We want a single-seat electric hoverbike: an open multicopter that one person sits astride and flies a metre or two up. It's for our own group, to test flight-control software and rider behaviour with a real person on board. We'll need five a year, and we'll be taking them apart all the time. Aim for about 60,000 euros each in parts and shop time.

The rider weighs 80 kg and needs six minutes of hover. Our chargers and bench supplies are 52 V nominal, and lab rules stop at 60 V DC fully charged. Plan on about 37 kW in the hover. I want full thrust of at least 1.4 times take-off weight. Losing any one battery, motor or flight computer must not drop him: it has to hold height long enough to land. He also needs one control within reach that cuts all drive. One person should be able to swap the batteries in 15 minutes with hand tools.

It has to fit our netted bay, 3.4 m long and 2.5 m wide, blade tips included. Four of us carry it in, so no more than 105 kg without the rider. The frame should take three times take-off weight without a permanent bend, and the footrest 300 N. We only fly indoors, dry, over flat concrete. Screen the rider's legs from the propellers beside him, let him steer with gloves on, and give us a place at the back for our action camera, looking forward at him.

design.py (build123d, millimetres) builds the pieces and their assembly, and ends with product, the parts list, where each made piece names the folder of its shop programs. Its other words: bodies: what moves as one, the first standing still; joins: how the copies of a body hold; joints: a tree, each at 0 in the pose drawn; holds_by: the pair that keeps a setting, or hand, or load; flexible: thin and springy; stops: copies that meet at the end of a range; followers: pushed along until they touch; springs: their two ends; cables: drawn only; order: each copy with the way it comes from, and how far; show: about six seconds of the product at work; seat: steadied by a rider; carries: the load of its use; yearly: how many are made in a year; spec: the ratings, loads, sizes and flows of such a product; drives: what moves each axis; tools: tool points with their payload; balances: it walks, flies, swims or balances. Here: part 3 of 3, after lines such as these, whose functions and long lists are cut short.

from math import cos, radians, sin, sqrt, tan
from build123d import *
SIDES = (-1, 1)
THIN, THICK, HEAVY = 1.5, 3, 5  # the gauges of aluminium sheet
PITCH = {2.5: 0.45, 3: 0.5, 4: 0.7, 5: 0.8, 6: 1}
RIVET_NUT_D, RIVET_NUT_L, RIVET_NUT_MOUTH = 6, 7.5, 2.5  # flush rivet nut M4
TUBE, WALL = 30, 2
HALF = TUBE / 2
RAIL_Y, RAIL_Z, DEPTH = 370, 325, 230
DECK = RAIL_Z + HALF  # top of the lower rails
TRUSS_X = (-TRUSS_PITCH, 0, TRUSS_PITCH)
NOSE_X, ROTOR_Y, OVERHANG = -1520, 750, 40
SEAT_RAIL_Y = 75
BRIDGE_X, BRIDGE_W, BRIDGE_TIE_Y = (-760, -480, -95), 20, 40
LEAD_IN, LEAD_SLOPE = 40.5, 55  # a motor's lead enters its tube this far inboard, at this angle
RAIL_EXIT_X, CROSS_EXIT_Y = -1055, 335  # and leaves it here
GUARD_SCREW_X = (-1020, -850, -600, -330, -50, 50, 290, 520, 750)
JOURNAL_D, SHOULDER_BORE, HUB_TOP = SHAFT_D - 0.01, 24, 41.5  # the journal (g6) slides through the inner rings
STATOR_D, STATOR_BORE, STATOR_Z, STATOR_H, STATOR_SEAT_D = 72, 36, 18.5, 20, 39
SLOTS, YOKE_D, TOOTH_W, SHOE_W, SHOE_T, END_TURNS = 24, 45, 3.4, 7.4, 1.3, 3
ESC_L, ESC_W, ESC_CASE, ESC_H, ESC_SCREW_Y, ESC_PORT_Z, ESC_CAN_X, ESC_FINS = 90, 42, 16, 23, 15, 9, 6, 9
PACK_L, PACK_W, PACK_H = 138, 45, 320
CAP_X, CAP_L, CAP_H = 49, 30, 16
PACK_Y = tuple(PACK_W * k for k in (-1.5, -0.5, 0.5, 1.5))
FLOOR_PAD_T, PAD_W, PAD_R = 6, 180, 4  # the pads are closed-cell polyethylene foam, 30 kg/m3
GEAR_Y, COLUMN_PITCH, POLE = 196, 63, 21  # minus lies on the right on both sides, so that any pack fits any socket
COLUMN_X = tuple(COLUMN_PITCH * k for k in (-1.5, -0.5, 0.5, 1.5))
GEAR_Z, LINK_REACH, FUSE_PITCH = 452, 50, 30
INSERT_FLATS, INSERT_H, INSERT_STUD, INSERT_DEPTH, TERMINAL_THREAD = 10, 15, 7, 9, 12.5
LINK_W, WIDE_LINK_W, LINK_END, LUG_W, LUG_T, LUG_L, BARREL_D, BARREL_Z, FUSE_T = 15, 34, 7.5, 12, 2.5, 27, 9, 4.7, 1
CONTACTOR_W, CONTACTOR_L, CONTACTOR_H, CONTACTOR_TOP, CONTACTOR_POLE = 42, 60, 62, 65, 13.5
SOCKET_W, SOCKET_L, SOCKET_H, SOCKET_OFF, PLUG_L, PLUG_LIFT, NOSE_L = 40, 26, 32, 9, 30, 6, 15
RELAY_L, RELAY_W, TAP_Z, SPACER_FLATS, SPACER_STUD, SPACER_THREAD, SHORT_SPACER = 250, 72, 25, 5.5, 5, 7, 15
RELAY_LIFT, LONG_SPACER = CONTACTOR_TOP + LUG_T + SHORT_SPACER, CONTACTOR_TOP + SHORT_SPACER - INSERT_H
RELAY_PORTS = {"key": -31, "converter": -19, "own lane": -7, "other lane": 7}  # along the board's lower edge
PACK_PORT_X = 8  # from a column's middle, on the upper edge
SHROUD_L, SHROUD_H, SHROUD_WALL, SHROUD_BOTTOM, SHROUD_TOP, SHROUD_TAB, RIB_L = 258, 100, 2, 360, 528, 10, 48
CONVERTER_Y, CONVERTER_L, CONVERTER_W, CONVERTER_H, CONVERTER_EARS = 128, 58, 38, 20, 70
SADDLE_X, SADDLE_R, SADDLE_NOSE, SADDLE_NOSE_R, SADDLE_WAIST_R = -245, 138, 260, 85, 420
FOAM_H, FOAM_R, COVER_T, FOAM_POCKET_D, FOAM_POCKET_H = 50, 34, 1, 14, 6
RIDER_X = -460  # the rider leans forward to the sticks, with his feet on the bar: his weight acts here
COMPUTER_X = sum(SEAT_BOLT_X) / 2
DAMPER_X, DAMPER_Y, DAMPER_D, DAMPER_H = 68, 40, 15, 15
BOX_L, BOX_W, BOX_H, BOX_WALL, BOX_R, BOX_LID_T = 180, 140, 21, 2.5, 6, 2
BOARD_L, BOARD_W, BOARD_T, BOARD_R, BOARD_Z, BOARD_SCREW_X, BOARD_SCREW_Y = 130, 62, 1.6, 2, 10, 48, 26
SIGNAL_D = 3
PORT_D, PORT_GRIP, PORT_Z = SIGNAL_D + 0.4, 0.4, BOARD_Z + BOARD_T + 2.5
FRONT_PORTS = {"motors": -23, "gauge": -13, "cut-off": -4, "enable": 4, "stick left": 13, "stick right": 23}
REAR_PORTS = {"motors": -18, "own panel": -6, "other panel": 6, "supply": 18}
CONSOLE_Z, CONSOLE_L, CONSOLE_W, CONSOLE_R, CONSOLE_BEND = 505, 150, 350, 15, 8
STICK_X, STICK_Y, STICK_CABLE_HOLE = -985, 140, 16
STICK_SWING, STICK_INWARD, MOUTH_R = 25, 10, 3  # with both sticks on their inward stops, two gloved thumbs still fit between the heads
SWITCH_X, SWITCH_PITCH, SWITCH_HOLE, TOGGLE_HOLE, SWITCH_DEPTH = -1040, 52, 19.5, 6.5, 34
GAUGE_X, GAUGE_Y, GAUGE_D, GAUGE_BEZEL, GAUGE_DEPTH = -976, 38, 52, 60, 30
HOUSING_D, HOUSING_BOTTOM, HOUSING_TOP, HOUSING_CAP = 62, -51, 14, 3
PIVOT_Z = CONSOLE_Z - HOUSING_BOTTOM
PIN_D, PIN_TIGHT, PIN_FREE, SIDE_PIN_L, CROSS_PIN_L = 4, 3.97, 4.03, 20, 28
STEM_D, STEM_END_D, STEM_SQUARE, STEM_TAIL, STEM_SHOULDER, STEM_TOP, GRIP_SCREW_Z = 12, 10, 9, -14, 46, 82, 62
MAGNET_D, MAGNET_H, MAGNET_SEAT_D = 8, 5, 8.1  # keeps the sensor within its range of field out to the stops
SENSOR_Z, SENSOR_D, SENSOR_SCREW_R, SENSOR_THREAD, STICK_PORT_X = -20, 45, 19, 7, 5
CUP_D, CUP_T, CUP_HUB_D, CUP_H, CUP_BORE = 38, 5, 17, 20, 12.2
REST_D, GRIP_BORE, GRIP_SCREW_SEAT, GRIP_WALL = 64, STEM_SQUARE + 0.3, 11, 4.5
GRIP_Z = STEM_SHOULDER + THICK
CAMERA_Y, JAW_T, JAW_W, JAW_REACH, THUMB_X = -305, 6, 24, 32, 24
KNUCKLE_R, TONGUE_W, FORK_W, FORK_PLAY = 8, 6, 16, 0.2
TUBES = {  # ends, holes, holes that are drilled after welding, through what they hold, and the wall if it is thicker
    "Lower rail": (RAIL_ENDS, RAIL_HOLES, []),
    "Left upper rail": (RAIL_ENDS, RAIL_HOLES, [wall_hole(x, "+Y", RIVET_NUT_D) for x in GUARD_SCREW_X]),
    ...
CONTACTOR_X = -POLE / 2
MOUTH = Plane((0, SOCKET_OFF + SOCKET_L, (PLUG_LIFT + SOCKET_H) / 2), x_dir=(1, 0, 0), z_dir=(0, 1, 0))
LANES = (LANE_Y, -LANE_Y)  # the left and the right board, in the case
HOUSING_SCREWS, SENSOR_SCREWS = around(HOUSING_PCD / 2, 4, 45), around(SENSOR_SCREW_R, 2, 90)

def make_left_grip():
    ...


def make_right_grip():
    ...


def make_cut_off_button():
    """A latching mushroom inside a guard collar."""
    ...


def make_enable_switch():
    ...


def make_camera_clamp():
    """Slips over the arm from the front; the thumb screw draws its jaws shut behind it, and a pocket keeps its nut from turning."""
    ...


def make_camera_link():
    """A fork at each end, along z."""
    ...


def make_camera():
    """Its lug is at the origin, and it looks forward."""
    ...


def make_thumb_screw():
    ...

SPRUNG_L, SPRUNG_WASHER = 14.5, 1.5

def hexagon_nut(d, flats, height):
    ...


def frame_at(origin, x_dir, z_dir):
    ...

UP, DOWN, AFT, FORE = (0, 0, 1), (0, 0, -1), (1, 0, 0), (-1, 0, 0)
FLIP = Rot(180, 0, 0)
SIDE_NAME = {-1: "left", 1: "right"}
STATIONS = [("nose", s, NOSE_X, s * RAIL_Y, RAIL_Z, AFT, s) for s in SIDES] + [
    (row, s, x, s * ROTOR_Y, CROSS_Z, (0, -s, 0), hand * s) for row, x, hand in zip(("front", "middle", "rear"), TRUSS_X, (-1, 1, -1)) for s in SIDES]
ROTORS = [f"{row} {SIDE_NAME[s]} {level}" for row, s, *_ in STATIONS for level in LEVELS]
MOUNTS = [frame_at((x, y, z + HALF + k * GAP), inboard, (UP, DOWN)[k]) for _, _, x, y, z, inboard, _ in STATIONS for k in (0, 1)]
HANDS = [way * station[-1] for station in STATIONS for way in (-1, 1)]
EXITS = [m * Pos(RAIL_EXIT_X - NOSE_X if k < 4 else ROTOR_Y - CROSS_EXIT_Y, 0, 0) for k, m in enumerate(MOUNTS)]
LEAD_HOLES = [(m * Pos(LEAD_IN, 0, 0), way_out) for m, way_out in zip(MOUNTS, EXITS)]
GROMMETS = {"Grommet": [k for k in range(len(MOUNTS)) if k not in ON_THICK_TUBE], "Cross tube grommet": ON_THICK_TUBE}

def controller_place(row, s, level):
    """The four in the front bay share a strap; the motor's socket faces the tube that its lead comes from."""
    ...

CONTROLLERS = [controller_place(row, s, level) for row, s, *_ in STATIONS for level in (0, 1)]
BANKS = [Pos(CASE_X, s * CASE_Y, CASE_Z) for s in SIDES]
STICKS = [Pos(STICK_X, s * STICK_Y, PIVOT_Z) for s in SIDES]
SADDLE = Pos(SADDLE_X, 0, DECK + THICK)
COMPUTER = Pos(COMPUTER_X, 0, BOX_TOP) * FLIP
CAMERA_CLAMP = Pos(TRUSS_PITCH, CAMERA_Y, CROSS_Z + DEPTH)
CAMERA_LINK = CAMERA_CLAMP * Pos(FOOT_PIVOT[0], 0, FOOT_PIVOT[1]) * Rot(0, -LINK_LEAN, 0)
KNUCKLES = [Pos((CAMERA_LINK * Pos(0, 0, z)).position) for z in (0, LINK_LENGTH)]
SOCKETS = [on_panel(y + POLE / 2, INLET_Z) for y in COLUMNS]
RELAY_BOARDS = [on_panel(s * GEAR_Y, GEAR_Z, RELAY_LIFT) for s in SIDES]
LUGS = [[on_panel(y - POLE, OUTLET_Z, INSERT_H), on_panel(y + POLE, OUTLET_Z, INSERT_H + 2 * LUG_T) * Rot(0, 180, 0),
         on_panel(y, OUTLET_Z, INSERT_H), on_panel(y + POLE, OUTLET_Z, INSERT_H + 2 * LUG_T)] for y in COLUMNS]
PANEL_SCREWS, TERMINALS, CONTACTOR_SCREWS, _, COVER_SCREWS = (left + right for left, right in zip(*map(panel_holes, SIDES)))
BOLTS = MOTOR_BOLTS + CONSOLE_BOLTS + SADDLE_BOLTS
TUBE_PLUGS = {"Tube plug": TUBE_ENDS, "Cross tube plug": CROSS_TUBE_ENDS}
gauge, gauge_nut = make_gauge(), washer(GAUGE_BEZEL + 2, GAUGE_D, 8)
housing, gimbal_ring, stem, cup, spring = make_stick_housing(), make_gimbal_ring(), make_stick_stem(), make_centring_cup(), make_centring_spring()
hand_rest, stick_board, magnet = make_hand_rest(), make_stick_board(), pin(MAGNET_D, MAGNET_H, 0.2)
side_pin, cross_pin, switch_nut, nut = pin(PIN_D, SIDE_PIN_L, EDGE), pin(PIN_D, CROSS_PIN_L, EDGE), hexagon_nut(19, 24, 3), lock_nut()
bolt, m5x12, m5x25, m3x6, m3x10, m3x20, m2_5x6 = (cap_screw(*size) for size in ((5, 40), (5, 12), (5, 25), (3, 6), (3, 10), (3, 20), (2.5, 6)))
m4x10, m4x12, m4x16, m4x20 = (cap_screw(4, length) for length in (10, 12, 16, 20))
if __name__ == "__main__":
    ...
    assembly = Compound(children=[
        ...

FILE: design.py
        Pos(SWITCH_X, 0, CONSOLE_Z) * make_cut_off_button(),  # Cut-off button-1
        Pos(SWITCH_X, SWITCH_PITCH, CONSOLE_Z) * make_enable_switch(),  # Enable switch-1
        Pos(SWITCH_X, SWITCH_PITCH, CONSOLE_Z) * hexagon_nut(6, 10, 3),  # Toggle nut-1
        *[Pos(SWITCH_X, y, CONSOLE_Z - HEAVY) * FLIP * switch_nut for y in (-SWITCH_PITCH, 0)],  # Switch nut
        *[Pos(GAUGE_X, s * GAUGE_Y, CONSOLE_Z) * gauge for s in SIDES],  # Gauge
        *[Pos(GAUGE_X, s * GAUGE_Y, CONSOLE_Z - HEAVY) * FLIP * gauge_nut for s in SIDES],  # Gauge nut
        *[stick * Rot(0, 0, turn) * housing for stick, turn in zip(STICKS, (0, 180))],  # Stick housing
        *[stick * Pos(x, y, HOUSING_BOTTOM - HEAVY) * FLIP * m4x12 for stick in STICKS for x, y in HOUSING_SCREWS],  # Housing screw
        *[stick * gimbal_ring for stick in STICKS],  # Gimbal ring
        *[stick * frame_at((s * (HOUSING_D / 2 - 0.5), 0, 0), UP, (-s, 0, 0)) * side_pin for stick in STICKS for s in SIDES],  # Side pin
        *[stick * stem for stick in STICKS],  # Stick stem
        *[stick * frame_at((0, -CROSS_PIN_L / 2, 0), UP, (0, 1, 0)) * cross_pin for stick in STICKS],  # Cross pin
        *[stick * Pos(0, 0, STEM_TAIL) * magnet for stick in STICKS],  # Stick magnet
        *[stick * Pos(0, 0, SENSOR_Z - BOARD_T) * stick_board for stick in STICKS],  # Stick board
        *[stick * Pos(x, y, SENSOR_Z - BOARD_T) * FLIP * m2_5x6 for stick in STICKS for x, y in SENSOR_SCREWS],  # Sensor screw
        *[stick * Pos(0, 0, HOUSING_TOP) * cup for stick in STICKS],  # Centring cup
        *[stick * Pos(0, 0, HOUSING_TOP + CUP_T) * spring for stick in STICKS],  # Centring spring
        *[stick * Pos(0, 0, STEM_SHOULDER) * hand_rest for stick in STICKS],  # Hand rest
        STICKS[0] * Pos(0, 0, GRIP_Z) * make_left_grip(),  # Left grip-1
        STICKS[1] * Pos(0, 0, GRIP_Z) * make_right_grip(),  # Right grip-1
        *[stick * frame_at((0, s * GRIP_SCREW_SEAT, GRIP_SCREW_Z), UP, (0, s, 0)) * m4x16 for stick, s in zip(STICKS, SIDES)],  # Grip screw

        CAMERA_CLAMP * make_camera_clamp(),  # Camera clamp-1
        CAMERA_CLAMP * Pos(THUMB_X, 0, HALF + JAW_T) * make_thumb_screw(),  # Thumb screw-1
        CAMERA_LINK * make_camera_link(),  # Camera link-1
        KNUCKLES[1] * make_camera(),  # Camera-1
        *[place * frame_at((0, FORK_W / 2, 0), UP, (0, 1, 0)) * m5x25 for place in KNUCKLES],  # Knuckle screw
        *[place * frame_at((0, -FORK_W / 2, 0), UP, (0, -1, 0)) * nut for place in KNUCKLES],  # Camera nut
        CAMERA_CLAMP * Pos(THUMB_X, 0, -HALF - JAW_T) * FLIP * nut,  # Camera nut-3
    ])


# ---------------------------------------------------------------- cables

def lead(d, *corners, finish="black rubber"):
    """A cable along straight runs, bent round each corner on a little over three diameters."""
    points = [Vector(c) for c in corners]
    ways = [(b - a).normalized() for a, b in zip(points, points[1:])]
    through = [(points[0], ways[0])]
    for corner, before, after in zip(points[1:], ways, ways[1:]):
        back = 3.15 * d * tan(radians(before.get_angle(after)) / 2)
        through += [(corner - before * back, before), (corner + after * back, after)]
    through.append((points[-1], ways[-1]))
    return {"d": d, "finish": finish, "through": [["frame", [round(v, 2) for v in p], [round(v, 3) for v in way]] for p, way in through]}


def bundle(d, offsets, *corners):
    """Cores that lie side by side along one way; offsets: where each starts, from the first corner."""
    points = [Vector(c) for c in corners]
    ways = [(b - a).normalized() for a, b in zip(points, points[1:])]
    cores = []
    for offset in offsets:
        line = [points[0] + offset]
        offset -= ways[0] * offset.dot(ways[0])
        for corner, before, after in zip(points[1:], ways, ways[1:]):
            mitre = (before + after).normalized()
            line.append(corner + offset - before * (offset.dot(mitre) / before.dot(mitre)))
            offset -= mitre * (2 * offset.dot(mitre))
        cores.append(lead(d, *line, points[-1] + offset))
    return cores


def at(place, x=0, y=0, z=0):
    return (place * Pos(x, y, z)).position


PHASE_D, SUPPLY_D, PACK_LEAD_D = 5, 7.5, 9  # thin-walled 200 degree wire of 8, 16 and 25 mm2
LEAD_RUN = 1 / tan(radians(LEAD_SLOPE))
SUPPLY_PITCH, SUPPLY_Z, ESC_POLE = 9, RAIL_Z - HALF + THICK + 4, 5  # the lower layer of supply cores lies on the bridges
FAN_OUT_X, TURN_X = 104, {"front": -1067, "nose": -913, "middle": 282}  # where a bank's first core turns inboard, and outboard again
SIGNAL_Z = RAIL_Z - HALF - 3  # the thin cables run under the seat rails and bridges
FRONT_RISER_X, REAR_RISER_X = -837, 182  # and come up here
RELAY_PORT_H = BOARD_T + 2.5


def motor_leads(k):
    """Three cores from the winding, through the base and the tube, to the controller's socket."""
    row, s = STATIONS[k // 2][:2]
    mount, way_out, port = MOUNTS[k], EXITS[k], at(CONTROLLERS[k], -ESC_L / 2, 0, ESC_PORT_Z)
    start, inside, across = STATOR_Z - END_TURNS + WALL / 2, 19, PHASE_D * cos(radians(30)) / 2 / sin(radians(LEAD_SLOPE))
    trefoil = [at(mount, x, y) - mount.position for x, y in ((across, 0), (-across, -PHASE_D / 2), (-across, PHASE_D / 2))]
    in_tube = [at(mount, LEAD_IN - start * LEAD_RUN, 0, start - WALL / 2), at(mount, LEAD_IN + inside * LEAD_RUN, 0, -inside - WALL / 2),
               at(way_out, -inside * LEAD_RUN * (row != "middle"), 0, -inside - WALL / 2)]
    x, drop = way_out.position.X, abs(port.Z - way_out.position.Z)
    if row == "nose":
        onward = [at(way_out, (drop + WALL / 2) * LEAD_RUN, 0, drop)]
    elif row == "middle":
        onward = [at(way_out, 0, 0, drop), (port.X - 25, port.Y, port.Z)]
    else:
        onward = [at(way_out, 20, 0, 20 / LEAD_RUN - WALL / 2), (x - 45, s * (CROSS_EXIT_Y - 20), port.Z), (port.X + 25, port.Y, port.Z)]
    return bundle(PHASE_D, trefoil, *in_tube, *onward, port)


def pack_leads(k):
    """Plus, minus and the protection board's CAN pair, over the arm and down into the plug, which is drawn off toward them."""
    cap = at(BANKS[k // 4], CAP_X + CAP_L / 2, PACK_Y[k % 4], FLOOR_PAD_T + PACK_H + CAP_H - 5.5)
    plug = at(SOCKETS[k] * MOUTH.location, z=PLUG_L)
    inboard = 1 if plug.Y > cap.Y else -1
    return [lead(d, cap + Vector(0, dy, dz), (-2, cap.Y + dy, cap.Z + dz), (plug.X + ex, plug.Y + ey, cap.Z + dz), plug + Vector(ex, ey, 0), finish="light grey rubber")
            for d, dy, dz, ex, ey in (*[(PACK_LEAD_D, s * POLE / 2, 0, 0, s * POLE / 2) for s in SIDES], (SIGNAL_D, 0, 4, 9, inboard * 15))]


def supply_leads(s, rank):
    """A circuit, counted from the centre line, feeds one motor behind it and the diagonally opposite one ahead, which turns the other way."""
    ahead, level, behind = (("front", 0, "middle"), ("front", 1, "middle"), ("nose", 0, "rear"), ("nose", 1, "rear"))[rank]
    fore = at(controller_place(ahead, -s, level), ESC_L / 2, 0, ESC_PORT_Z)
    aft = at(controller_place(behind, s, 1 - level), ESC_L / 2, 0, ESC_PORT_Z)
    barrels = [at(lug, 0, -LUG_L, BARREL_Z) for lug in LUGS[4 + rank if s > 0 else 3 - rank]]
    layer, under, leads = SUPPLY_Z + 8 * (s > 0), SUPPLY_Z - SUPPLY_PITCH, []
    for i, (back, front) in enumerate(zip(barrels[:2][::s], barrels[2:][::s])):
        n, dz = 2 * rank + i, ESC_POLE * (1 - 2 * i)
        cross_x, run = FAN_OUT_X + SUPPLY_PITCH * n, s * SUPPLY_PITCH * (3.5 - n)
        turn_x, port = TURN_X[ahead] + SUPPLY_PITCH * n, fore + Vector(0, 0, dz)
        leads.append(lead(SUPPLY_D, front, (front.X, front.Y, SUPPLY_Z), (cross_x, front.Y, layer), (cross_x, run, layer), (turn_x, run, layer),
                          (turn_x, -s * 130, layer), (turn_x, -s * 290, port.Z), (turn_x, port.Y, port.Z), port))
        port = aft + Vector(0, 0, dz)
        if behind == "middle":
            turn_x = TURN_X[behind] - SUPPLY_PITCH * n
            onward = [(195, back.Y, under), (turn_x, back.Y, DECK + 12), (turn_x, port.Y, DECK + 12), (turn_x, port.Y, port.Z)]
        else:
            y, z = (335, DECK + 22 + dz) if level else (290, RAIL_Z + DEPTH - 35 + dz)
            onward = [(300, back.Y, under), (380, s * (y - 1.5 * dz), z), (480, port.Y, z), (port.X - 40, port.Y, port.Z)]
        leads.append(lead(SUPPLY_D, back, (back.X, back.Y, under), *onward, port))
    return leads


def computer_port(lane, name, end):
    """The socket on the left (-1) or right (1) flight board, at its front (-1) or rear (1) edge."""
    return at(COMPUTER, end * (BOARD_L / 2 - 1), LANES[lane > 0] + (FRONT_PORTS if end < 0 else REAR_PORTS)[name], PORT_Z)


def from_computer(lane, name, end, *corners, level=SIGNAL_Z):
    """Out through the cable's slot, and up to the level of the thin cables."""
    start, x = computer_port(lane, name, end), COMPUTER_X + end * (BOX_L / 2 + 9)
    return lead(SIGNAL_D, start, (x, start.Y, start.Z), (x + end * 15, start.Y, level), *corners)


def to_front_bay(lane, name, riser_x, height, *corners):
    """Along the underside of the lane's own seat rail, away from the supply cores."""
    y, rank = computer_port(lane, name, -1).Y, list(FRONT_PORTS)[::-lane].index(name)
    run = lane * (SEAT_RAIL_Y + 5.4 * (rank - 2.5))
    return from_computer(lane, name, -1, (-430, y, SIGNAL_Z), (-520, run, SIGNAL_Z), (riser_x, run, SIGNAL_Z), (riser_x, run, height), *corners)


def to_rear_bay(lane, name, height, *corners):
    y = computer_port(lane, name, 1).Y
    return from_computer(lane, name, 1, (REAR_RISER_X, y, SIGNAL_Z), (REAR_RISER_X, y, height), *corners)


def can_socket(lane, row, s, level, up, clear=14):
    """The upper (1) or lower (-1) cable at a lane's plug on a controller, and a point clear of it; the plug carries the bus through."""
    socket = at(controller_place(row, s, level), z=ESC_H) + Vector(lane * ESC_CAN_X * (-1 if row == "middle" else 1), 0, 3 * up)
    return socket, socket - Vector(0, s * clear, 0)


def can_leads(lane):
    """A lane's bus reaches all sixteen controllers: a front and a rear branch each serve the lane's own side, and cross to the other."""
    stack, leads = (("nose", 0), ("front", 0), ("front", 1), ("nose", 1)), []
    for s in SIDES:
        for (row, level), (next_row, next_level) in (*zip(stack, stack[1:]), (("middle", 0), ("middle", 1)), (("rear", 0), ("rear", 1))):
            leads.append(lead(SIGNAL_D, *can_socket(lane, row, s, level, 1), *can_socket(lane, next_row, s, next_level, -1)[::-1]))
        leads.append(lead(SIGNAL_D, *can_socket(lane, "middle", s, 1, 1, 18 + 4 * lane), *can_socket(lane, "rear", s, 1, 1, 18 + 4 * lane)[::-1]))
    for row, x in (("nose", TRUSS_X[0] - 20), ("rear", TRUSS_X[2] - 20)):
        ends, z = [can_socket(lane, row, s, 0, -1) for s in SIDES], DECK + 4 + 2 * lane
        left, right = ([socket, clear, (clear.X, clear.Y, z), (x, clear.Y, z)] for socket, clear in ends)
        leads.append(lead(SIGNAL_D, *left, *right[::-1]))
    socket, clear = can_socket(lane, "nose", lane, 1, 1, 32)
    x, z = FRONT_RISER_X - 5, DECK + 12
    leads.append(to_front_bay(lane, "motors", x, z, (x, clear.Y, z), (clear.X, clear.Y, z), clear, socket))
    socket, clear = can_socket(lane, "middle", lane, 0, -1)
    return [*leads, to_rear_bay(lane, "motors", clear.Z, clear, socket)]

def panel_leads(s):
    """From a bank's relay board to its contactors' coils and packs, and to the key, its converter and both lanes."""
    board, leads = RELAY_BOARDS[s > 0], []
    for x in COLUMN_X:
        coil = [(x + CONTACTOR_X + CONTACTOR_W / 2, 18), (x + POLE, 18), (x + POLE, RELAY_W / 2 + 12)]
        leads.append(lead(SIGNAL_D, *[at(board, u, v, 45 - RELAY_LIFT) for u, v in coil], at(board, *coil[-1], RELAY_PORT_H), at(board, x + POLE, RELAY_W / 2 - 1, RELAY_PORT_H)))
        leads.append(lead(SIGNAL_D, *[at(board, x + PACK_PORT_X, v, h) for v, h in (
            (LINK_REACH + 16, SOCKET_H - RELAY_LIFT), (LINK_REACH + 16, RELAY_PORT_H), (RELAY_W / 2 - 1, RELAY_PORT_H))]))
    drops = {}
    for rank, (name, x) in enumerate(list(RELAY_PORTS.items())[::s]):
        port = at(board, x, 1 - RELAY_W / 2, RELAY_PORT_H)
        drops[name] = (port, Vector(port.X, port.Y, SHROUD_BOTTOM - 6 - 5 * rank))
    inlet, outlet = (Vector(HALF - CONVERTER_H / 2, s * (CONVERTER_Y - CONVERTER_W / 2), GEAR_Z + dz) for dz in (-10, 10))
    feed, key, high = drops["converter"][1], drops["key"][1], 372 + 2 * s
    return [*leads, *[to_rear_bay(lane, port, drops[name][1].Z, *drops[name][::-1]) for lane, port, name in ((s, "own panel", "own lane"), (-s, "other panel", "other lane"))],
            lead(SIGNAL_D, *drops["converter"], (feed.X, s * 62, feed.Z), (inlet.X, s * 62, inlet.Z), inlet),
            from_computer(s, "supply", 1, (-110, computer_port(s, "supply", 1).Y, SIGNAL_Z - 5), (-25, s * 46, SIGNAL_Z - 5), (-25, s * 46, outlet.Z),
                          (outlet.X, s * 80, outlet.Z), outlet, level=SIGNAL_Z - 5),
            lead(SIGNAL_D, *drops["key"], (key.X, s * 55, key.Z), (50, s * 55, SUPPLY_Z - 2), (FRONT_RISER_X, s * 55, SUPPLY_Z - 2), (FRONT_RISER_X, s * 55, high),
                 *[(SWITCH_X, s * 3 - SWITCH_PITCH, z) for z in (high, CONSOLE_Z - SWITCH_DEPTH)])]


def console_leads(lane):
    """A lane has its own gauge, its own sensor in each stick, and its own pole of each switch."""
    ends = {"cut-off": (SWITCH_X, 3 * lane, CONSOLE_Z - SWITCH_DEPTH), "enable": (SWITCH_X, SWITCH_PITCH + 3 * lane, CONSOLE_Z - HEAVY - 15),
            **{f"stick {SIDE_NAME[s]}": (STICK_X + STICK_PORT_X * lane, s * STICK_Y, PIVOT_Z + SENSOR_Z - BOARD_T) for s in SIDES},
            "gauge": (GAUGE_X, lane * GAUGE_Y, CONSOLE_Z - GAUGE_DEPTH)}
    heights = [384 + 10 * rank + 2.5 * lane for rank in range(len(ends))]
    return [to_front_bay(lane, name, FRONT_RISER_X, z, (*end[:2], z), end) for (name, end), z in zip(ends.items(), heights)]


# ---------------------------------------------------------------- product

def copies(name, k, each=1):
    """The copies of a piece that belong to unit k (from 0), when each unit has so many."""
    return [f"{name}-{k * each + i + 1}" for i in range(each)]


def one(name, k):
    return f"{name}-{k + 1}"


def numbers(name, first, last):
    return [f"{name}-{i}" for i in range(first, last + 1)]


def put(names, way=None, travel=None):
    return {"put": [names] if isinstance(names, str) else names, **({"from": list(way), "travel": travel} if way else {})}


def made(name, material, finish, **more):
    return {name: {"folder": name.lower().replace(" ", "_"), "material": material, "finish": finish, **more}}


def thread(d, start, end, male=False, pitch=None):
    return {"male": male, "d": d, "pitch": pitch or PITCH[d], "from": list(start), "to": list(end)}


def propeller_of(k):
    return one(f"{('Lower propeller', 'Propeller')[k % 2]} {'CCW' if HANDS[k] > 0 else 'CW'}", HANDS[k % 2:k:2].count(HANDS[k]))


def rotor_copies(k):
    return [*[one(name, k) for name in ("Motor shaft", "Bearing spacer", "Shim", "Bell", "Flux ring", "Magnet ring", "Shaft retainer", "Retainer screw", "Propeller clamp")],
            propeller_of(k), *copies("Bearing inner ring", k, 2), *copies("Propeller screw", k, 4)]


def motor_joins(k):
    return [[one("Stator core", k), one("Motor base", k), "glue"], [one("Magnet ring", k), one("Flux ring", k), "glue"],
            [one("Flux ring", k), one("Bell", k), "glue"], [one("Motor shaft", k), one("Bell", k), "press"],
            [one("Bearing outer ring", 2 * k), one("Motor base", k), "press"]]


def motor_steps(k):
    """A motor is built on the bench with its plate and propeller, slid in between the tubes and bolted from outside."""
    out, inboard = MOUNTS[k].z_axis.direction, MOUNTS[k].x_axis.direction
    outer, inner = copies("Bearing outer ring", k, 2), copies("Bearing inner ring", k, 2)
    rotor = [put(one("Bell", k)), put(one("Flux ring", k), -out, 10), put(one("Magnet ring", k), -out, 25), put(one("Motor shaft", k), out, 50)]
    motor = [put(one("Motor base", k)), put([outer[0], inner[0]], -out, 15), put(one("Bearing spacer", k), out, 30), put(one("Wave spring", k), out, 15),
             put([outer[1], inner[1]], out, 15), put([one("Stator core", k), one("Stator winding", k)], out, 30), put(one("Shim", k), out, 10),
             {"group": f"rotor {k + 1}", "steps": rotor}, put(f"@rotor {k + 1}", out, 45),
             put(one("Shaft retainer", k), -out, 10), put(one("Retainer screw", k), -out, 15), put(one("Motor plate", k), -out, 15), put(copies("Motor screw", k, 4), -out, 15),
             put(propeller_of(k), out, 25), put(one("Propeller clamp", k), out, 10), put(copies("Propeller screw", k, 4), out, 25)]
    return [{"group": f"motor {k + 1}", "steps": motor}, put(f"@motor {k + 1}", -inboard, 100), put(copies("Through bolt", k, 2), -out, 45)]


def stick_steps(k):
    side = (0, SIDES[k], 0)
    gimbal = [put(one("Stick stem", k)), put(one("Stick magnet", k), DOWN, 10), put(one("Gimbal ring", k), DOWN, 25), put(one("Cross pin", k), side, 35)]
    stick = [put(one("Stick housing", k)), {"group": f"gimbal {k + 1}", "steps": gimbal}, put(f"@gimbal {k + 1}", DOWN, 130),
             *[put(name, way, 25) for name, way in zip(copies("Side pin", k, 2), (FORE, AFT))],
             put(one("Stick board", k), DOWN, 40), put(copies("Sensor screw", k, 2), DOWN, 40),
             put(one("Centring cup", k), UP, 75), put(one("Centring spring", k), UP, 70), put(one("Hand rest", k), UP, 45),
             put(GRIPS[k], UP, 40), put(one("Grip screw", k), side, 25)]
    return [{"group": f"stick {k + 1}", "steps": stick}, put(f"@stick {k + 1}", UP, 20), put(copies("Housing screw", k, 4), DOWN, 15)]


def bank_steps(k):
    """The empty case is screwed down from inside, and the floor pad covers the screws."""
    nuts, screws = copies("Case nut", k, 4), copies("Case screw", k, 4)
    shell = [put(one("Case shell", k)), put(nuts[:2], (0, 1, 0), 10), put(nuts[2:], (0, -1, 0), 10)]
    case = [put(one("Case floor", k)), {"group": f"shell {k + 1}", "steps": shell}, put(f"@shell {k + 1}", UP, 20), put(one("Case back", k), AFT, 20),
            put(copies("Side pad", k, 2) + copies("End pad", k, 2), UP, 355), put(one("Edge trim", k), UP, 20)]
    lid = [put(one("Case lid", k)), put(one("Lid pad", k), DOWN, 25)]
    return [put(copies("Floor nut", k, 4), UP, 15), {"group": f"case {k + 1}", "steps": case}, put(f"@case {k + 1}", UP, 280), put(copies("Floor screw", k, 4), UP, 365),
            put(one("Floor pad", k), UP, 355), *[put(pack, UP, 355) for pack in copies("Battery pack", k, 4)],
            {"group": f"lid {k + 1}", "steps": lid}, put(f"@lid {k + 1}", UP, 30), put(screws[:2], (0, -1, 0), 15), put(screws[2:], (0, 1, 0), 15)]


def side_steps(k):
    s = SIDES[k]
    mine = [i for i in range(16) if STATIONS[i // 2][1] == s]
    row = lambda name: copies(name, k, len(GUARD_SCREW_X))
    return [put(row("Guard nut"), (0, s, 0), 15), put([one("Front guard", k), one("Rear guard", k)], (0, s, 0), 420), put(row("Guard screw") + row("Tab screw"), (0, s, 0), 15),
            put([one("Controller", i) for i in mine], (0, -s, 0), 30),
            {"put": [name for i in mine for name in copies("Controller screw", i, 2)], "path": [[0, -s * 60, 0], [0, 0, 400]]}]


def panel_steps(k):
    """A panel is built on the bench, and screwed to the middle truss."""
    mine, lugs = lambda name, each: copies(name, k, each), copies("Ring lug", k, 16)
    pole_screws = numbers("Terminal screw", len(TERMINALS) + 8 * k + 1, len(TERMINALS) + 8 * k + 8)
    layers = (mine("Terminal insert", 28), mine("Contactor", 4), mine("Contactor screw", 8), mine("Contactor link", 8), mine("Minus link", 4), mine("Power socket", 4),
              lugs[::2], mine("Fuse", 8), lugs[1::4], lugs[3::4], mine("Terminal screw", 28), pole_screws, mine("Short spacer", 8), mine("Long spacer", 4),
              mine("Relay board", 1), mine("Relay board screw", 12), mine("Terminal cover", 1), mine("Cover screw", 3))
    panel = [put(PANELS[k]), put(one("Converter", k), FORE, 30), put(mine("Converter screw", 2), FORE, 30), *[put(layer, AFT, 110) for layer in layers]]
    return [{"group": f"panel {k + 1}", "steps": panel}, put(mine("Panel nut", 4), AFT, 15), put(f"@panel {k + 1}", AFT, 40),
            {"put": mine("Panel screw", 4), "path": [[130, 0, 0], [0, 0, 400]]}]


def by_way(names, ways, travel):
    """One step for all the copies that come from the same way."""
    ways = [tuple(round(v) for v in way) for way in ways]
    return [put([name for name, its in zip(names, ways) if its == way], way, travel) for way in sorted(set(ways))]


ALU, SHEET = "aluminium 6061-T6", "aluminium 5052-H32"
GRIPS, UPPER_RAILS = ("Left grip-1", "Right grip-1"), ("Left upper rail-1", "Right upper rail-1")
PANELS = ("Left switch panel-1", "Right switch panel-1")
CROSS_TUBES = ("Cross tube-1", "Middle cross tube-1", "Cross tube-2")
ARMS = ("Arm-1", "Arm-2", "Left middle arm-1", "Right middle arm-1", "Arm-3", "Arm-4")
MOTOR_TUBES = [tube for k in (0, 1) for tube in (one("Lower rail", k), UPPER_RAILS[k])] + [tube for k in range(6) for tube in (CROSS_TUBES[k // 2], ARMS[k])]
STRAPS = [[one("Front strap", k), *copies("Strap", k, 2)] for k in (0, 1)]
STICK_NAMES = [f"{SIDE_NAME[s]} stick" for s in SIDES]
ROLL_RANGES = ([-STICK_INWARD, STICK_SWING], [-STICK_SWING, STICK_INWARD])
BEARING = {"bought": "BEARING 6001"}
STATOR = "wound outrunner stator 72 x 20, 24 slots, 0.2 mm laminations, class H, 140 rpm/V, 52 V, 75 A rated, 120 A peak"

WELDS = [  # TIG, all round where the torch reaches, and dressed flush under the guards, nose screen and panels
    ("Truss tie-1", "Brace-3"), ("Truss tie-1", "Brace-4"),
    *[pair for k in (0, 1) for pair in (
        ("Foot bar-1", one("Skid", k)), (one("Skid", k), one("Lower rail", k)),
        *[(strut, on) for strut in copies("Strut", k, 2) for on in (one("Skid", k), one("Lower rail", k))],
        *[(tube, rail) for tube in CROSS_TUBES for rail in (one("Lower rail", k), one("Seat rail", k)) if (tube, rail[0]) != (CROSS_TUBES[2], "S")],
        *[(bearer, rail) for bearer in copies("Bearer", k, 2) for rail in (one("Lower rail", k), one("Seat rail", k))],
        *[(upright, rail) for upright in (one("Nose post", k), *STRAPS[k]) for rail in (one("Lower rail", k), UPPER_RAILS[k])],
        *[(tab, one("Lower rail", k)) for tab in copies("Guard tab", k, len(GUARD_SCREW_X))],
        ("Nose bar-1", one("Nose post", k)), *[(bridge, one("Seat rail", k)) for bridge in numbers("Cable bridge", 1, len(BRIDGE_X))],
        (one("Case shell", k), one("Case floor", k)), (one("Case back", k), one("Case floor", k)), (one("Case back", k), one("Case shell", k)))],
    *[pair for k in range(6) for pair in (
        (one("Post", k), CROSS_TUBES[k // 2]), (one("Post", k), UPPER_RAILS[k % 2]), (ARMS[k], UPPER_RAILS[k % 2]),
        (one("Brace", k), CROSS_TUBES[k // 2]), (one("Brace", k), ARMS[k]))]]

# At full throttle a pair lifts 340 N, on 6 N m and 90 A a motor: 2700 N in all, 1.5 times the take-off weight. It hovers at 5200 rpm
FULL, THRUST = 6200, 200  # rpm, and the most newtons on one motor's plate: those of a rotor whose partner has stopped


def flight(seconds, turns, nose=0, right=0, yaw=0):
    middle = sum(station[2] for station in STATIONS) / len(STATIONS)
    return [360 * seconds * turns * hand * (1 + nose * (m.position.X - middle) / 1200 - right * m.position.Y / ROTOR_Y + yaw * hand) for m, hand in zip(MOUNTS, HANDS)]


def show():
    phases = [(0.8, flight(0.8, 1), (0, 0, 0, 0)), (1.1, flight(1.1, 2.2), (0, 22, 0, 0)), (1.1, flight(1.1, 2, nose=0.25), (0, 0, 0, -22)),
              (1.0, flight(1.0, 2, right=0.25), (0, 0, -20, 10)), (1.0, flight(1.0, 2, yaw=0.25), (22, 0, 0, 0)),
              (0.7, flight(0.7, 1.5), (0, -20, 0, 0)), (0.5, flight(0.5, 0.8), (0, 0, 0, 0))]
    sticks = [f"{name} {axis}" for name in STICK_NAMES for axis in ("roll", "pitch")]
    return [{"move": {**{name: round(sum(phase[1][k] for phase in phases[:n + 1])) for k, name in enumerate(ROTORS)}, **dict(zip(sticks, angles))},
             "seconds": seconds, "steady": True} for n, (seconds, _, angles) in enumerate(phases)]


product = {
    "name": "Crewed hoverbike with sixteen propellers",
    "yearly": 5,
    "pieces": {
        **{k: v for name in (*TUBES, "Brace", "Truss tie", "Skid", "Strut", "Foot bar", "Crush sleeve", "Bearing spacer") for k, v in made(name, ALU, "aluminium").items()},
        **{k: v for name in ("Front strap", "Strap", "Guard tab", "Cable bridge", "Case floor", "Case shell", "Case back", "Case lid", "Saddle pan", "Computer hanger", "Hand rest")
           for k, v in made(name, SHEET, "aluminium").items()},
        **made("Front guard", "PC", "#2c3836 plastic"),  # the guards are smoked and half clear
        **made("Rear guard", "PC", "#2c3836 plastic"),
        **made("Nose screen", "PC", "#2c3836 plastic"),
        **made("Motor plate", ALU, "aluminium"),
        **made("Motor base", ALU, "aluminium"),
        **made("Bell", ALU, "aluminium"),
        **made("Propeller clamp", ALU, "aluminium"),
        **made("Flux ring", "mild steel S235", "blackened steel"),
        **made("Motor shaft", "alloy steel 42CrMo4", "steel"),
        **made("Shim", "brass C260", "brass"),
        **made("Shaft retainer", "brass C360", "brass"),
        **{k: v for name in ("Floor pad", "Lid pad", "Side pad", "End pad") for k, v in made(name, "foam", "dark grey foam").items()},
        **made("Chafe strip", "rubber EPDM", "black rubber"),
        **made("Left switch panel", "phenolic laminate", "light grey plastic"),
        **made("Right switch panel", "phenolic laminate", "light grey plastic"),
        **made("Minus link", "copper", "tin"),
        **made("Contactor link", "copper", "tin"),
        **made("Terminal cover", "PA12", "light grey plastic"),
        **made("Saddle foam", "foam", "grey foam"),
        **made("Saddle cover", "leather", "black leather"),
        **made("Console", SHEET, "black paint"),
        **made("Stick housing", ALU, "black anodised aluminium"),
        **made("Gimbal ring", "brass C360", "brass"),
        **made("Stick stem", "aluminium 7075-T6", "aluminium"),
        **made("Centring cup", "acetal (POM)", "white plastic"),
        **made("Centring spring", "spring steel", "steel"),
        **{k: v for name in ("Computer case", "Computer lid", "Left grip", "Right grip", "Camera clamp", "Camera link") for k, v in made(name, "PA12", "black plastic").items()},
        **made("Flight board", "FR4", "green plastic"),
        **made("Stick board", "FR4", "green plastic"),
        **made("Relay board", "FR4", "green plastic"),
        "Stator core": {"bought": STATOR, "material": "electrical steel M270-35A", "finish": "steel", "grams": 195},
        "Stator winding": {"bought": STATOR, "material": "copper", "finish": "copper", "grams": 185},
        "Magnet ring": {"bought": "rotor magnet ring 78 x 20, 28 poles N45SH", "material": "neodymium", "finish": "nickel", "grams": 72},
        "Bearing inner ring": BEARING,
        "Bearing outer ring": BEARING,
        "Wave spring": {"bought": "bearing preload wave spring for a bore of 28, 3 high, 70 N at 2", "material": "spring steel", "finish": "steel", "grams": 0.6, "flexible": True},
        **{f"{name} {hand}": {"bought": f"carbon propeller 27 x {pitch} {hand}, 6500 rpm", "material": "carbon fibre", "finish": "#3b3d42 plastic", "grams": 110}
           for name, pitch in (("Propeller", 8.8), ("Lower propeller", 10)) for hand in ("CCW", "CW")},
        "Controller": {"bought": "sensorless brushless speed controller 14S 60 V 120 A, two isolated CAN inputs, finned case with its own two fans",
                       "material": "aluminium", "finish": "black paint", "grams": 200},
        "Battery pack": {"bought": "lithium polymer battery pack 14S 51.8 V 13 Ah 25C in a hard case, with carrying loop, thermistor and protection board with CAN",
                         "finish": "#30343c plastic", "grams": 4400},
        "Power socket": {"bought": "keyed two-pole power socket 250 A with signal contacts and bolt lugs", "finish": "light grey plastic", "grams": 60},
        "Power plug": {"bought": "keyed latching two-pole power plug 250 A with signal contacts", "finish": "light grey plastic", "grams": 55},
        "Fuse": {"bought": "bolt-down strip fuse 125 A 70 V", "finish": "#8c8f94 plastic", "grams": 8},
        "Ring lug": {"bought": "crimp ring lug 16 mm2 M6", "material": "copper", "finish": "tin", "grams": 7},
        "Contactor": {"bought": "sealed DC contactor 250 A, M6 poles, coil 36 to 60 V 4 W", "finish": "black plastic", "grams": 350,
                      "threads": [thread(6, (0, end * CONTACTOR_POLE, CONTACTOR_TOP), (0, end * CONTACTOR_POLE, CONTACTOR_TOP - TERMINAL_THREAD)) for end in SIDES]},
        "Converter": {"bought": "potted isolated DC-DC converter 60 V to 12 V 3 A, fused input", "finish": "black plastic", "grams": 80},
        "Key switch": {"bought": "two-pole key switch 19 mm 60 V DC 1 A", "finish": "steel", "grams": 35, "threads": [thread(19, (0, 0, 0), (0, 0, -14), True, 1)]},
        "Cut-off button": {"bought": "guarded latching two-pole emergency stop switch 19 mm 24 V 5 A", "finish": "red plastic", "grams": 35,
                           "threads": [thread(19, (0, 0, 0), (0, 0, -14), True, 1)]},
        "Switch nut": {"bought": "panel nut M19x1", "finish": "steel", "grams": 4, "threads": [thread(19, (0, 0, 0), (0, 0, 3), False, 1)]},
        "Gauge": {"bought": "CAN battery gauge 52 mm 12 V with warning lamp and sounder", "finish": "black plastic", "grams": 60,
                  "threads": [thread(GAUGE_D, (0, 0, 0), (0, 0, -18), True, 1.5)]},
        "Gauge nut": {"bought": "plastic ring nut M52x1.5", "finish": "black plastic", "grams": 8, "threads": [thread(GAUGE_D, (0, 0, 0), (0, 0, 8), False, 1.5)]},
        "Enable switch": {"bought": "miniature two-pole toggle switch 24 V 3 A", "finish": "steel", "grams": 6, "threads": [thread(6, (0, 0, 4), (0, 0, -HEAVY), True, 0.75)]},
        "Toggle nut": {"bought": "ISO4035 M6x0.75"},
        "Damper": {"bought": "silicone gel buffer 15 x 15, 2 N/mm, M4 female at both ends", "material": "silicone", "finish": "#9a9ca0 rubber", "grams": 6,
                   "threads": [thread(4, (0, 0, 0), (0, 0, 6)), thread(4, (0, 0, DAMPER_H), (0, 0, DAMPER_H - 6))]},
        "Camera": {"bought": "action camera in its housing, with its own battery", "finish": "black plastic", "grams": 130},
        "Thumb screw": {"bought": "thumb screw M5x50 with long knob", "finish": "black plastic", "grams": 14, "threads": [thread(5, (0, 0, 0), (0, 0, -50), True)]},
        "Tube plug": {"bought": "ribbed square tube plug 30 x 30", "material": "LDPE", "finish": "black plastic", "grams": 4},
        "Grommet": {"bought": "rubber grommet 16 for a hole of 20", "material": "rubber EPDM", "finish": "black rubber", "grams": 1},
        "Cross tube plug": {"bought": "ribbed square tube plug 30 x 30 for a wall of 3", "material": "LDPE", "finish": "black plastic", "grams": 4},
        "Cross tube grommet": {"bought": "rubber grommet 16 for a hole of 20 in a wall of 3", "material": "rubber EPDM", "finish": "black rubber", "grams": 1},
        "Edge trim": {"bought": "rubber edge trim for 1.5 mm sheet", "material": "rubber EPDM", "finish": "black rubber", "grams": 8},
        # The lugs are clamped on the pillar's brass face: no contact force passes through the laminate
        "Terminal insert": {"bought": "brass hexagon pillar M6 x 15, male and female", "material": "brass C360", "finish": "brass", "grams": 10,
                            "threads": [thread(6, (0, 0, INSERT_H), (0, 0, INSERT_H - TERMINAL_THREAD)), thread(6, (0, 0, 0), (0, 0, -INSERT_STUD), True)]},
        "Terminal screw": {"bought": "socket screw M6 x 16 with captive spring washer", "finish": "zinc steel", "grams": 7, "threads": [thread(6, (0, 0, 0), (0, 0, -SPRUNG_L), True)]},
        **{name: {"bought": f"brass hexagon spacer M3 x {height:g}, male and female", "material": "brass C360", "finish": "brass", "grams": grams,
                  "threads": [thread(3, (0, 0, height), (0, 0, height - SPACER_THREAD)), thread(3, (0, 0, 0), (0, 0, -SPACER_STUD), True)]}
           for name, height, grams in (("Short spacer", SHORT_SPACER, 3), ("Long spacer", LONG_SPACER, 14))},
        **{name: {"bought": "flush-head rivet nut M4", "finish": "zinc steel", "grams": 1, "threads": [thread(4, (0, 0, -RIVET_NUT_MOUTH), (0, 0, -RIVET_NUT_L))]}
           for name in ("Guard nut", "Panel nut", "Floor nut")},
        "Stick magnet": {"bought": f"MAGNET {MAGNET_D}x{MAGNET_H}"},
        "Side pin": {"bought": "ISO2338 4x20"},
        "Cross pin": {"bought": "ISO2338 4x28"},
        "Clinch nut": {"bought": "CLINCH M5"},
        "Case nut": {"bought": "CLINCH M4"},
        "Camera nut": {"bought": "ISO7040 M5"},
        # Machine screws are locked: by thread locker in metal, by a nylon patch in guards, lids, panels and dampers; neither is listed as a join
        **{name: {"bought": size, "finish": "zinc steel"} for name, size in {
            "Guard screw": "ISO7380 M4x10", "Tab screw": "ISO7380 M4x8", "Case screw": "ISO7380 M4x6", "Relay board screw": "ISO4762 M3x6"}.items()},
        **{name: {"bought": size} for name, size in {
            "Through bolt": "ISO4762 M5x40", "Motor screw": "ISO4762 M4x10", "Propeller screw": "ISO4762 M4x20", "Retainer screw": "ISO10642 M5x12",
            "Controller screw": "ISO4762 M3x20", "Converter screw": "ISO4762 M4x10", "Housing screw": "ISO4762 M4x12", "Panel screw": "ISO4762 M4x20",
            "Sensor screw": "ISO4762 M2.5x6", "Grip screw": "ISO4762 M4x16", "Knuckle screw": "ISO4762 M5x25", "Damper screw": "ISO7380 M4x6",
            "Cover screw": "ISO4762 M3x10", "Contactor screw": "ISO4762 M5x12", "Floor screw": "ISO10642 M4x12",
            "Board screw": "TAPPING 2.9x9.5", "Computer lid screw": "TAPPING 2.9x9.5"}.items()},
    },
    "bodies": {
        "frame": ["Lower rail-1"],
        **{f"{name} rotor": rotor_copies(k) for k, name in enumerate(ROTORS)},
        **{f"{name} ring": [one("Gimbal ring", k)] for k, name in enumerate(STICK_NAMES)},
        **{name: [GRIPS[k], *[one(piece, k) for piece in ("Stick stem", "Cross pin", "Stick magnet", "Hand rest", "Grip screw", "Centring spring")]] for k, name in enumerate(STICK_NAMES)},
        **{f"{name} cup": [one("Centring cup", k)] for k, name in enumerate(STICK_NAMES)},
    },
    "joins": [
        *[[a, b, "weld"] for a, b in WELDS],
        *[join for k in range(16) for join in motor_joins(k)],
        *[[one(kind, k), tube, "press"] for kind, ends in TUBE_PLUGS.items() for k, (tube, _, _) in enumerate(ends)],
        *[[name, MOTOR_TUBES[k], "snap"] for kind, motors in GROMMETS.items() for n, k in enumerate(motors) for name in copies(kind, n, 2)],
        *[[name, on, "press"] for k, on in enumerate(("Console-1", "Saddle pan-1")) for name in copies("Clinch nut", k, 4)],
        *[[one("Power plug", k), one("Power socket", k), "press"] for k in range(8)],  # held by its contacts and latch, and pulled by hand
        *[[one("Panel nut", k), tube, "crimp"] for k, tube in enumerate(tube for arm in ARMS[2:4] for tube in (CROSS_TUBES[1], CROSS_TUBES[1], "Truss tie-1", arm))],
        *[[one("Floor nut", k), one("Bearer", k // 2), "crimp"] for k in range(8)],
        *[[name, tube, "crimp"] for name, tube in zip(numbers("Guard nut", 19, 26), ["Nose bar-1"] * 4 + ["Nose post-1"] * 2 + ["Nose post-2"] * 2)],
        *[join for k in (0, 1) for join in (
            *[[name, UPPER_RAILS[k], "crimp"] for name in copies("Guard nut", k, len(GUARD_SCREW_X))],
            *[[name, one("Case shell", k), "press"] for name in copies("Case nut", k, 4)],
            [one("Edge trim", k), one("Case back", k), "glue"], [one("Chafe strip", k), ARMS[2 + k], "glue"],
            [one("Floor pad", k), one("Case floor", k), "glue"], [one("Lid pad", k), one("Case lid", k), "glue"],
            *[[pad, one(wall, k), "glue"] for pad, wall in zip(copies("Side pad", k, 2) + copies("End pad", k, 2), ["Case shell"] * 3 + ["Case back"])],
            [one("Cross pin", k), one("Stick stem", k), "press"], [one("Stick magnet", k), one("Stick stem", k), "glue"],
            *[[name, one("Stick housing", k), "press"] for name in copies("Side pin", k, 2)])],
        ["Saddle foam-1", "Saddle pan-1", "glue"], ["Saddle cover-1", "Saddle foam-1", "glue"], ["Saddle cover-1", "Saddle pan-1", "glue"],
        ["Camera clamp-1", "Arm-3", "clamp"], ["Camera link-1", "Camera clamp-1", "clamp"], ["Camera link-1", "Camera-1", "clamp"],
    ],
    "joints": [
        *[{"name": name, "type": "hinge", "on": "frame", "moves": f"{name} rotor", "at": list(at(m, z=HUB_TOP / 2)), "axis": UP} for name, m in zip(ROTORS, MOUNTS)],
        # The ranges hold for one axis at a time: the stop is a cone of 25 degrees, cut to 10 toward the other stick; the computer reads each stop as full command
        # A stick isn't set: the hand holds it against its spring, and it returns to the middle
        *[joint for k, (name, stick) in enumerate(zip(STICK_NAMES, STICKS)) for joint in (
            {"name": f"{name} roll", "type": "hinge", "on": "frame", "moves": f"{name} ring", "at": list(stick.position), "axis": AFT,
             "range": ROLL_RANGES[k], "holds_by": "hand"},
            {"name": f"{name} pitch", "type": "hinge", "on": f"{name} ring", "moves": name, "at": list(stick.position), "axis": (0, 1, 0),
             "range": [-STICK_SWING, STICK_SWING], "holds_by": "hand"},
            {"name": f"{name} centring", "type": "slide", "on": name, "moves": f"{name} cup", "at": list(at(stick, z=HOUSING_TOP + CUP_H / 2)), "axis": UP, "range": [0, 10.5]})],
    ],
    "stops": [{"joint": f"{name} {axis}", "at": angle, "between": [one("Stick stem", k), one("Stick housing", k)]}
              for k, name in enumerate(STICK_NAMES) for axis, ends in (("roll", ROLL_RANGES[k]), ("pitch", (-STICK_SWING, STICK_SWING))) for angle in ends],
    "followers": [{"joint": f"{name} centring", "between": [one("Centring cup", k), one("Stick housing", k)], "toward": -1} for k, name in enumerate(STICK_NAMES)],
    "springs": [{"copy": one("Centring spring", k), "from": [f"{name} cup", list(at(stick, z=HOUSING_TOP + CUP_T))], "to": [name, list(at(stick, z=STEM_SHOULDER))]}
                for k, (name, stick) in enumerate(zip(STICK_NAMES, STICKS))],
    # 0.068 N m an ampere: 5 N m at 75 A, 8 at 120 A
    "drives": [{"joint": name, "by": [one("Stator core", k), one("Magnet ring", k)], "rated": 5, "peak": 8, "speed": 6 * FULL, "brake": False} for k, name in enumerate(ROTORS)],
    "tools": [{"on": "Saddle cover-1", "at": list(at(SADDLE, RIDER_X - SADDLE_X, 0, FOAM_H + COVER_T)), "payload_kg": 80}],
    "balances": True,
    # Rails:
    #   52 V, 8 circuits of 101 A hovering, 180 A at full throttle and 240 A peak: pack > 25 mm2 leads > keyed 250 A plug > 250 A contactor >
    #     a 125 A fuse and two 16 mm2 cores for each of two controllers
    #   52 V behind a 1 A fuse on the relay board, for each circuit: its precharge resistor and its contactor's coil
    #   12 V, 0.5 A, twice, one for each lane: its bank's second circuit > 1 A fuse on the relay board > its pole of the key switch > converter > flight board
    #   5 V and 3.3 V, 0.3 A: regulators on each flight board; each stick's sensor has a current-limited one of its own, and the gauge a fuse
    # Two lanes, left and right, share no supply, fuse, plug, processor, gyroscope or bus. Each has a CAN bus to all 16 controllers, which follow the left lane
    #   while its commands are valid, and else the right one. All signal plugs latch.
    # Each of the 16 motors: its own 120 A controller, by three 8 mm2 cores inside its tube, with a bullet plug on each.
    #   No brake or encoder: the controller senses the back EMF. Its fans run from its own supply.
    # Contactors: a lane closes the precharge relays of its own bank; once every controller reports its pack's voltage, both lanes close their hold relays.
    #   Each coil is fed through the two lanes' relays side by side, so either keeps it in. A controller that answers before the precharge shows a welded contact.
    # Cut-off button: a pole for each lane opens the supply of all its relays, and so drops every drive. Enable switch: a pole for each lane's input.
    # Sticks: a Hall sensor with two dies; each gives its lane two analogue signals by a screened four-core cable.
    # Packs: each reports its cells and temperature through its plug to its bank's lane and gauge, on a second CAN bus; in flight it warns, and doesn't cut.
    # Gyroscopes, accelerometers, barometer and rangefinder: on each flight board. The camera has its own battery, and no lead.
    # Cables are tied to the tubes and bridges every 150; ties and the small plugs aren't drawn
    "cables": [
        *[cable for k in range(16) for cable in motor_leads(k)],
        *[cable for k in range(8) for cable in pack_leads(k)],
        *[cable for s in SIDES for rank in range(4) for cable in supply_leads(s, rank)],
        *[cable for s in SIDES for cable in (*can_leads(s), *panel_leads(s), *console_leads(s))],
    ],
    "order": [
        put("Skid-1"), put("Foot bar-1", (0, 1, 0), 30), put("Skid-2", (0, 1, 0), 30), put(numbers("Strut", 1, 4), UP, 30),
        put(numbers("Lower rail", 1, 2), UP, 40), put(numbers("Bearer", 1, 4), UP, 40), put(numbers("Seat rail", 1, 2), UP, 40),
        put(numbers("Cable bridge", 1, len(BRIDGE_X)), UP, 40), put(list(CROSS_TUBES), UP, 40),
        put(numbers("Guard tab", 1, 2 * len(GUARD_SCREW_X)), UP, 40),
        put([*numbers("Post", 1, 6), *numbers("Brace", 1, 6), *numbers("Nose post", 1, 2), *STRAPS[0], *STRAPS[1]], UP, 40), put("Nose bar-1", FORE, 40),
        put("Truss tie-1", UP, 140), put(list(UPPER_RAILS), UP, 40), put(list(ARMS), UP, 40),
        *by_way([name for kind, motors in GROMMETS.items() for name in numbers(kind, 1, 2 * len(motors))],
                [place.z_axis.direction for motors in GROMMETS.values() for k in motors for place in LEAD_HOLES[k]], 10),
        *by_way(numbers("Crush sleeve", 1, len(BOLTS)), [place.z_axis.direction for place in BOLTS], 35),
        *by_way([name for kind, ends in TUBE_PLUGS.items() for name in numbers(kind, 1, len(ends))], [way for ends in TUBE_PLUGS.values() for *_, way in ends], 20),
        put(numbers("Guard nut", 19, 26), FORE, 15), put("Nose screen-1", FORE, 460), put(numbers("Guard screw", 19, 26), FORE, 15),
        *side_steps(0), *side_steps(1),
        {"group": "saddle", "steps": [put("Saddle pan-1"), put(numbers("Clinch nut", 5, 8), UP, 10), put("Saddle foam-1", UP, 20), put("Saddle cover-1", UP, 60)]},
        put("@saddle", UP, 280),
        {"group": "computer", "steps": [
            put("Computer case-1"), put(numbers("Damper", 1, 4), UP, 20), put(numbers("Damper screw", 5, 8), DOWN, 30), put(numbers("Flight board", 1, 2), DOWN, 30),
            put(numbers("Board screw", 1, 8), DOWN, 30), put("Computer lid-1", DOWN, 15), put(numbers("Computer lid screw", 1, 4), DOWN, 15),
            put("Computer hanger-1", UP, 20), put(numbers("Damper screw", 1, 4), UP, 40)]},
        put("@computer", DOWN, 60), put(numbers("Through bolt", 37, 40), DOWN, 45),
        *panel_steps(0), *panel_steps(1), put(numbers("Chafe strip", 1, 2), UP, 10),
        {"group": "console", "steps": [
            put("Console-1"), put(numbers("Clinch nut", 1, 4), AFT, 15), put(["Key switch-1", "Cut-off button-1"], UP, 45), put(numbers("Switch nut", 1, 2), DOWN, 40),
            put("Enable switch-1", DOWN, 25), put("Toggle nut-1", UP, 20), put(numbers("Gauge", 1, 2), UP, 40), put(numbers("Gauge nut", 1, 2), DOWN, 35),
            *stick_steps(0), *stick_steps(1)]},
        put("@console", UP, 200), put(numbers("Through bolt", 33, 36), FORE, 45),
        *[step for k in range(16) for step in motor_steps(k)],
        *bank_steps(0), *bank_steps(1), put(numbers("Power plug", 1, 8), UP, 100),
        put("Camera clamp-1", FORE, 60), put("Thumb screw-1", UP, 55), put("Camera nut-3", DOWN, 15), put("Camera link-1", UP, 30), put("Camera-1", UP, 30),
        put(numbers("Knuckle screw", 1, 2), (0, 1, 0), 30), put(numbers("Camera nut", 1, 2), (0, -1, 0), 15),
    ],
    "show": show(),
    "carries": [{"on": ["Saddle cover-1"], "newtons": 800}, {"on": ["Foot bar-1"], "newtons": 300}],
    "seat": "Saddle cover-1",
    "spec": {
        "grams": 93000,
        "volts": 52, "watts": 42000, "run_hours": 0.1,
        "loads": [{"on": one("Motor plate", k), "newtons": THRUST, "way": UP, "at": list(MOUNTS[k].position)} for k in (0, 1, 4, 5)],
    },
}
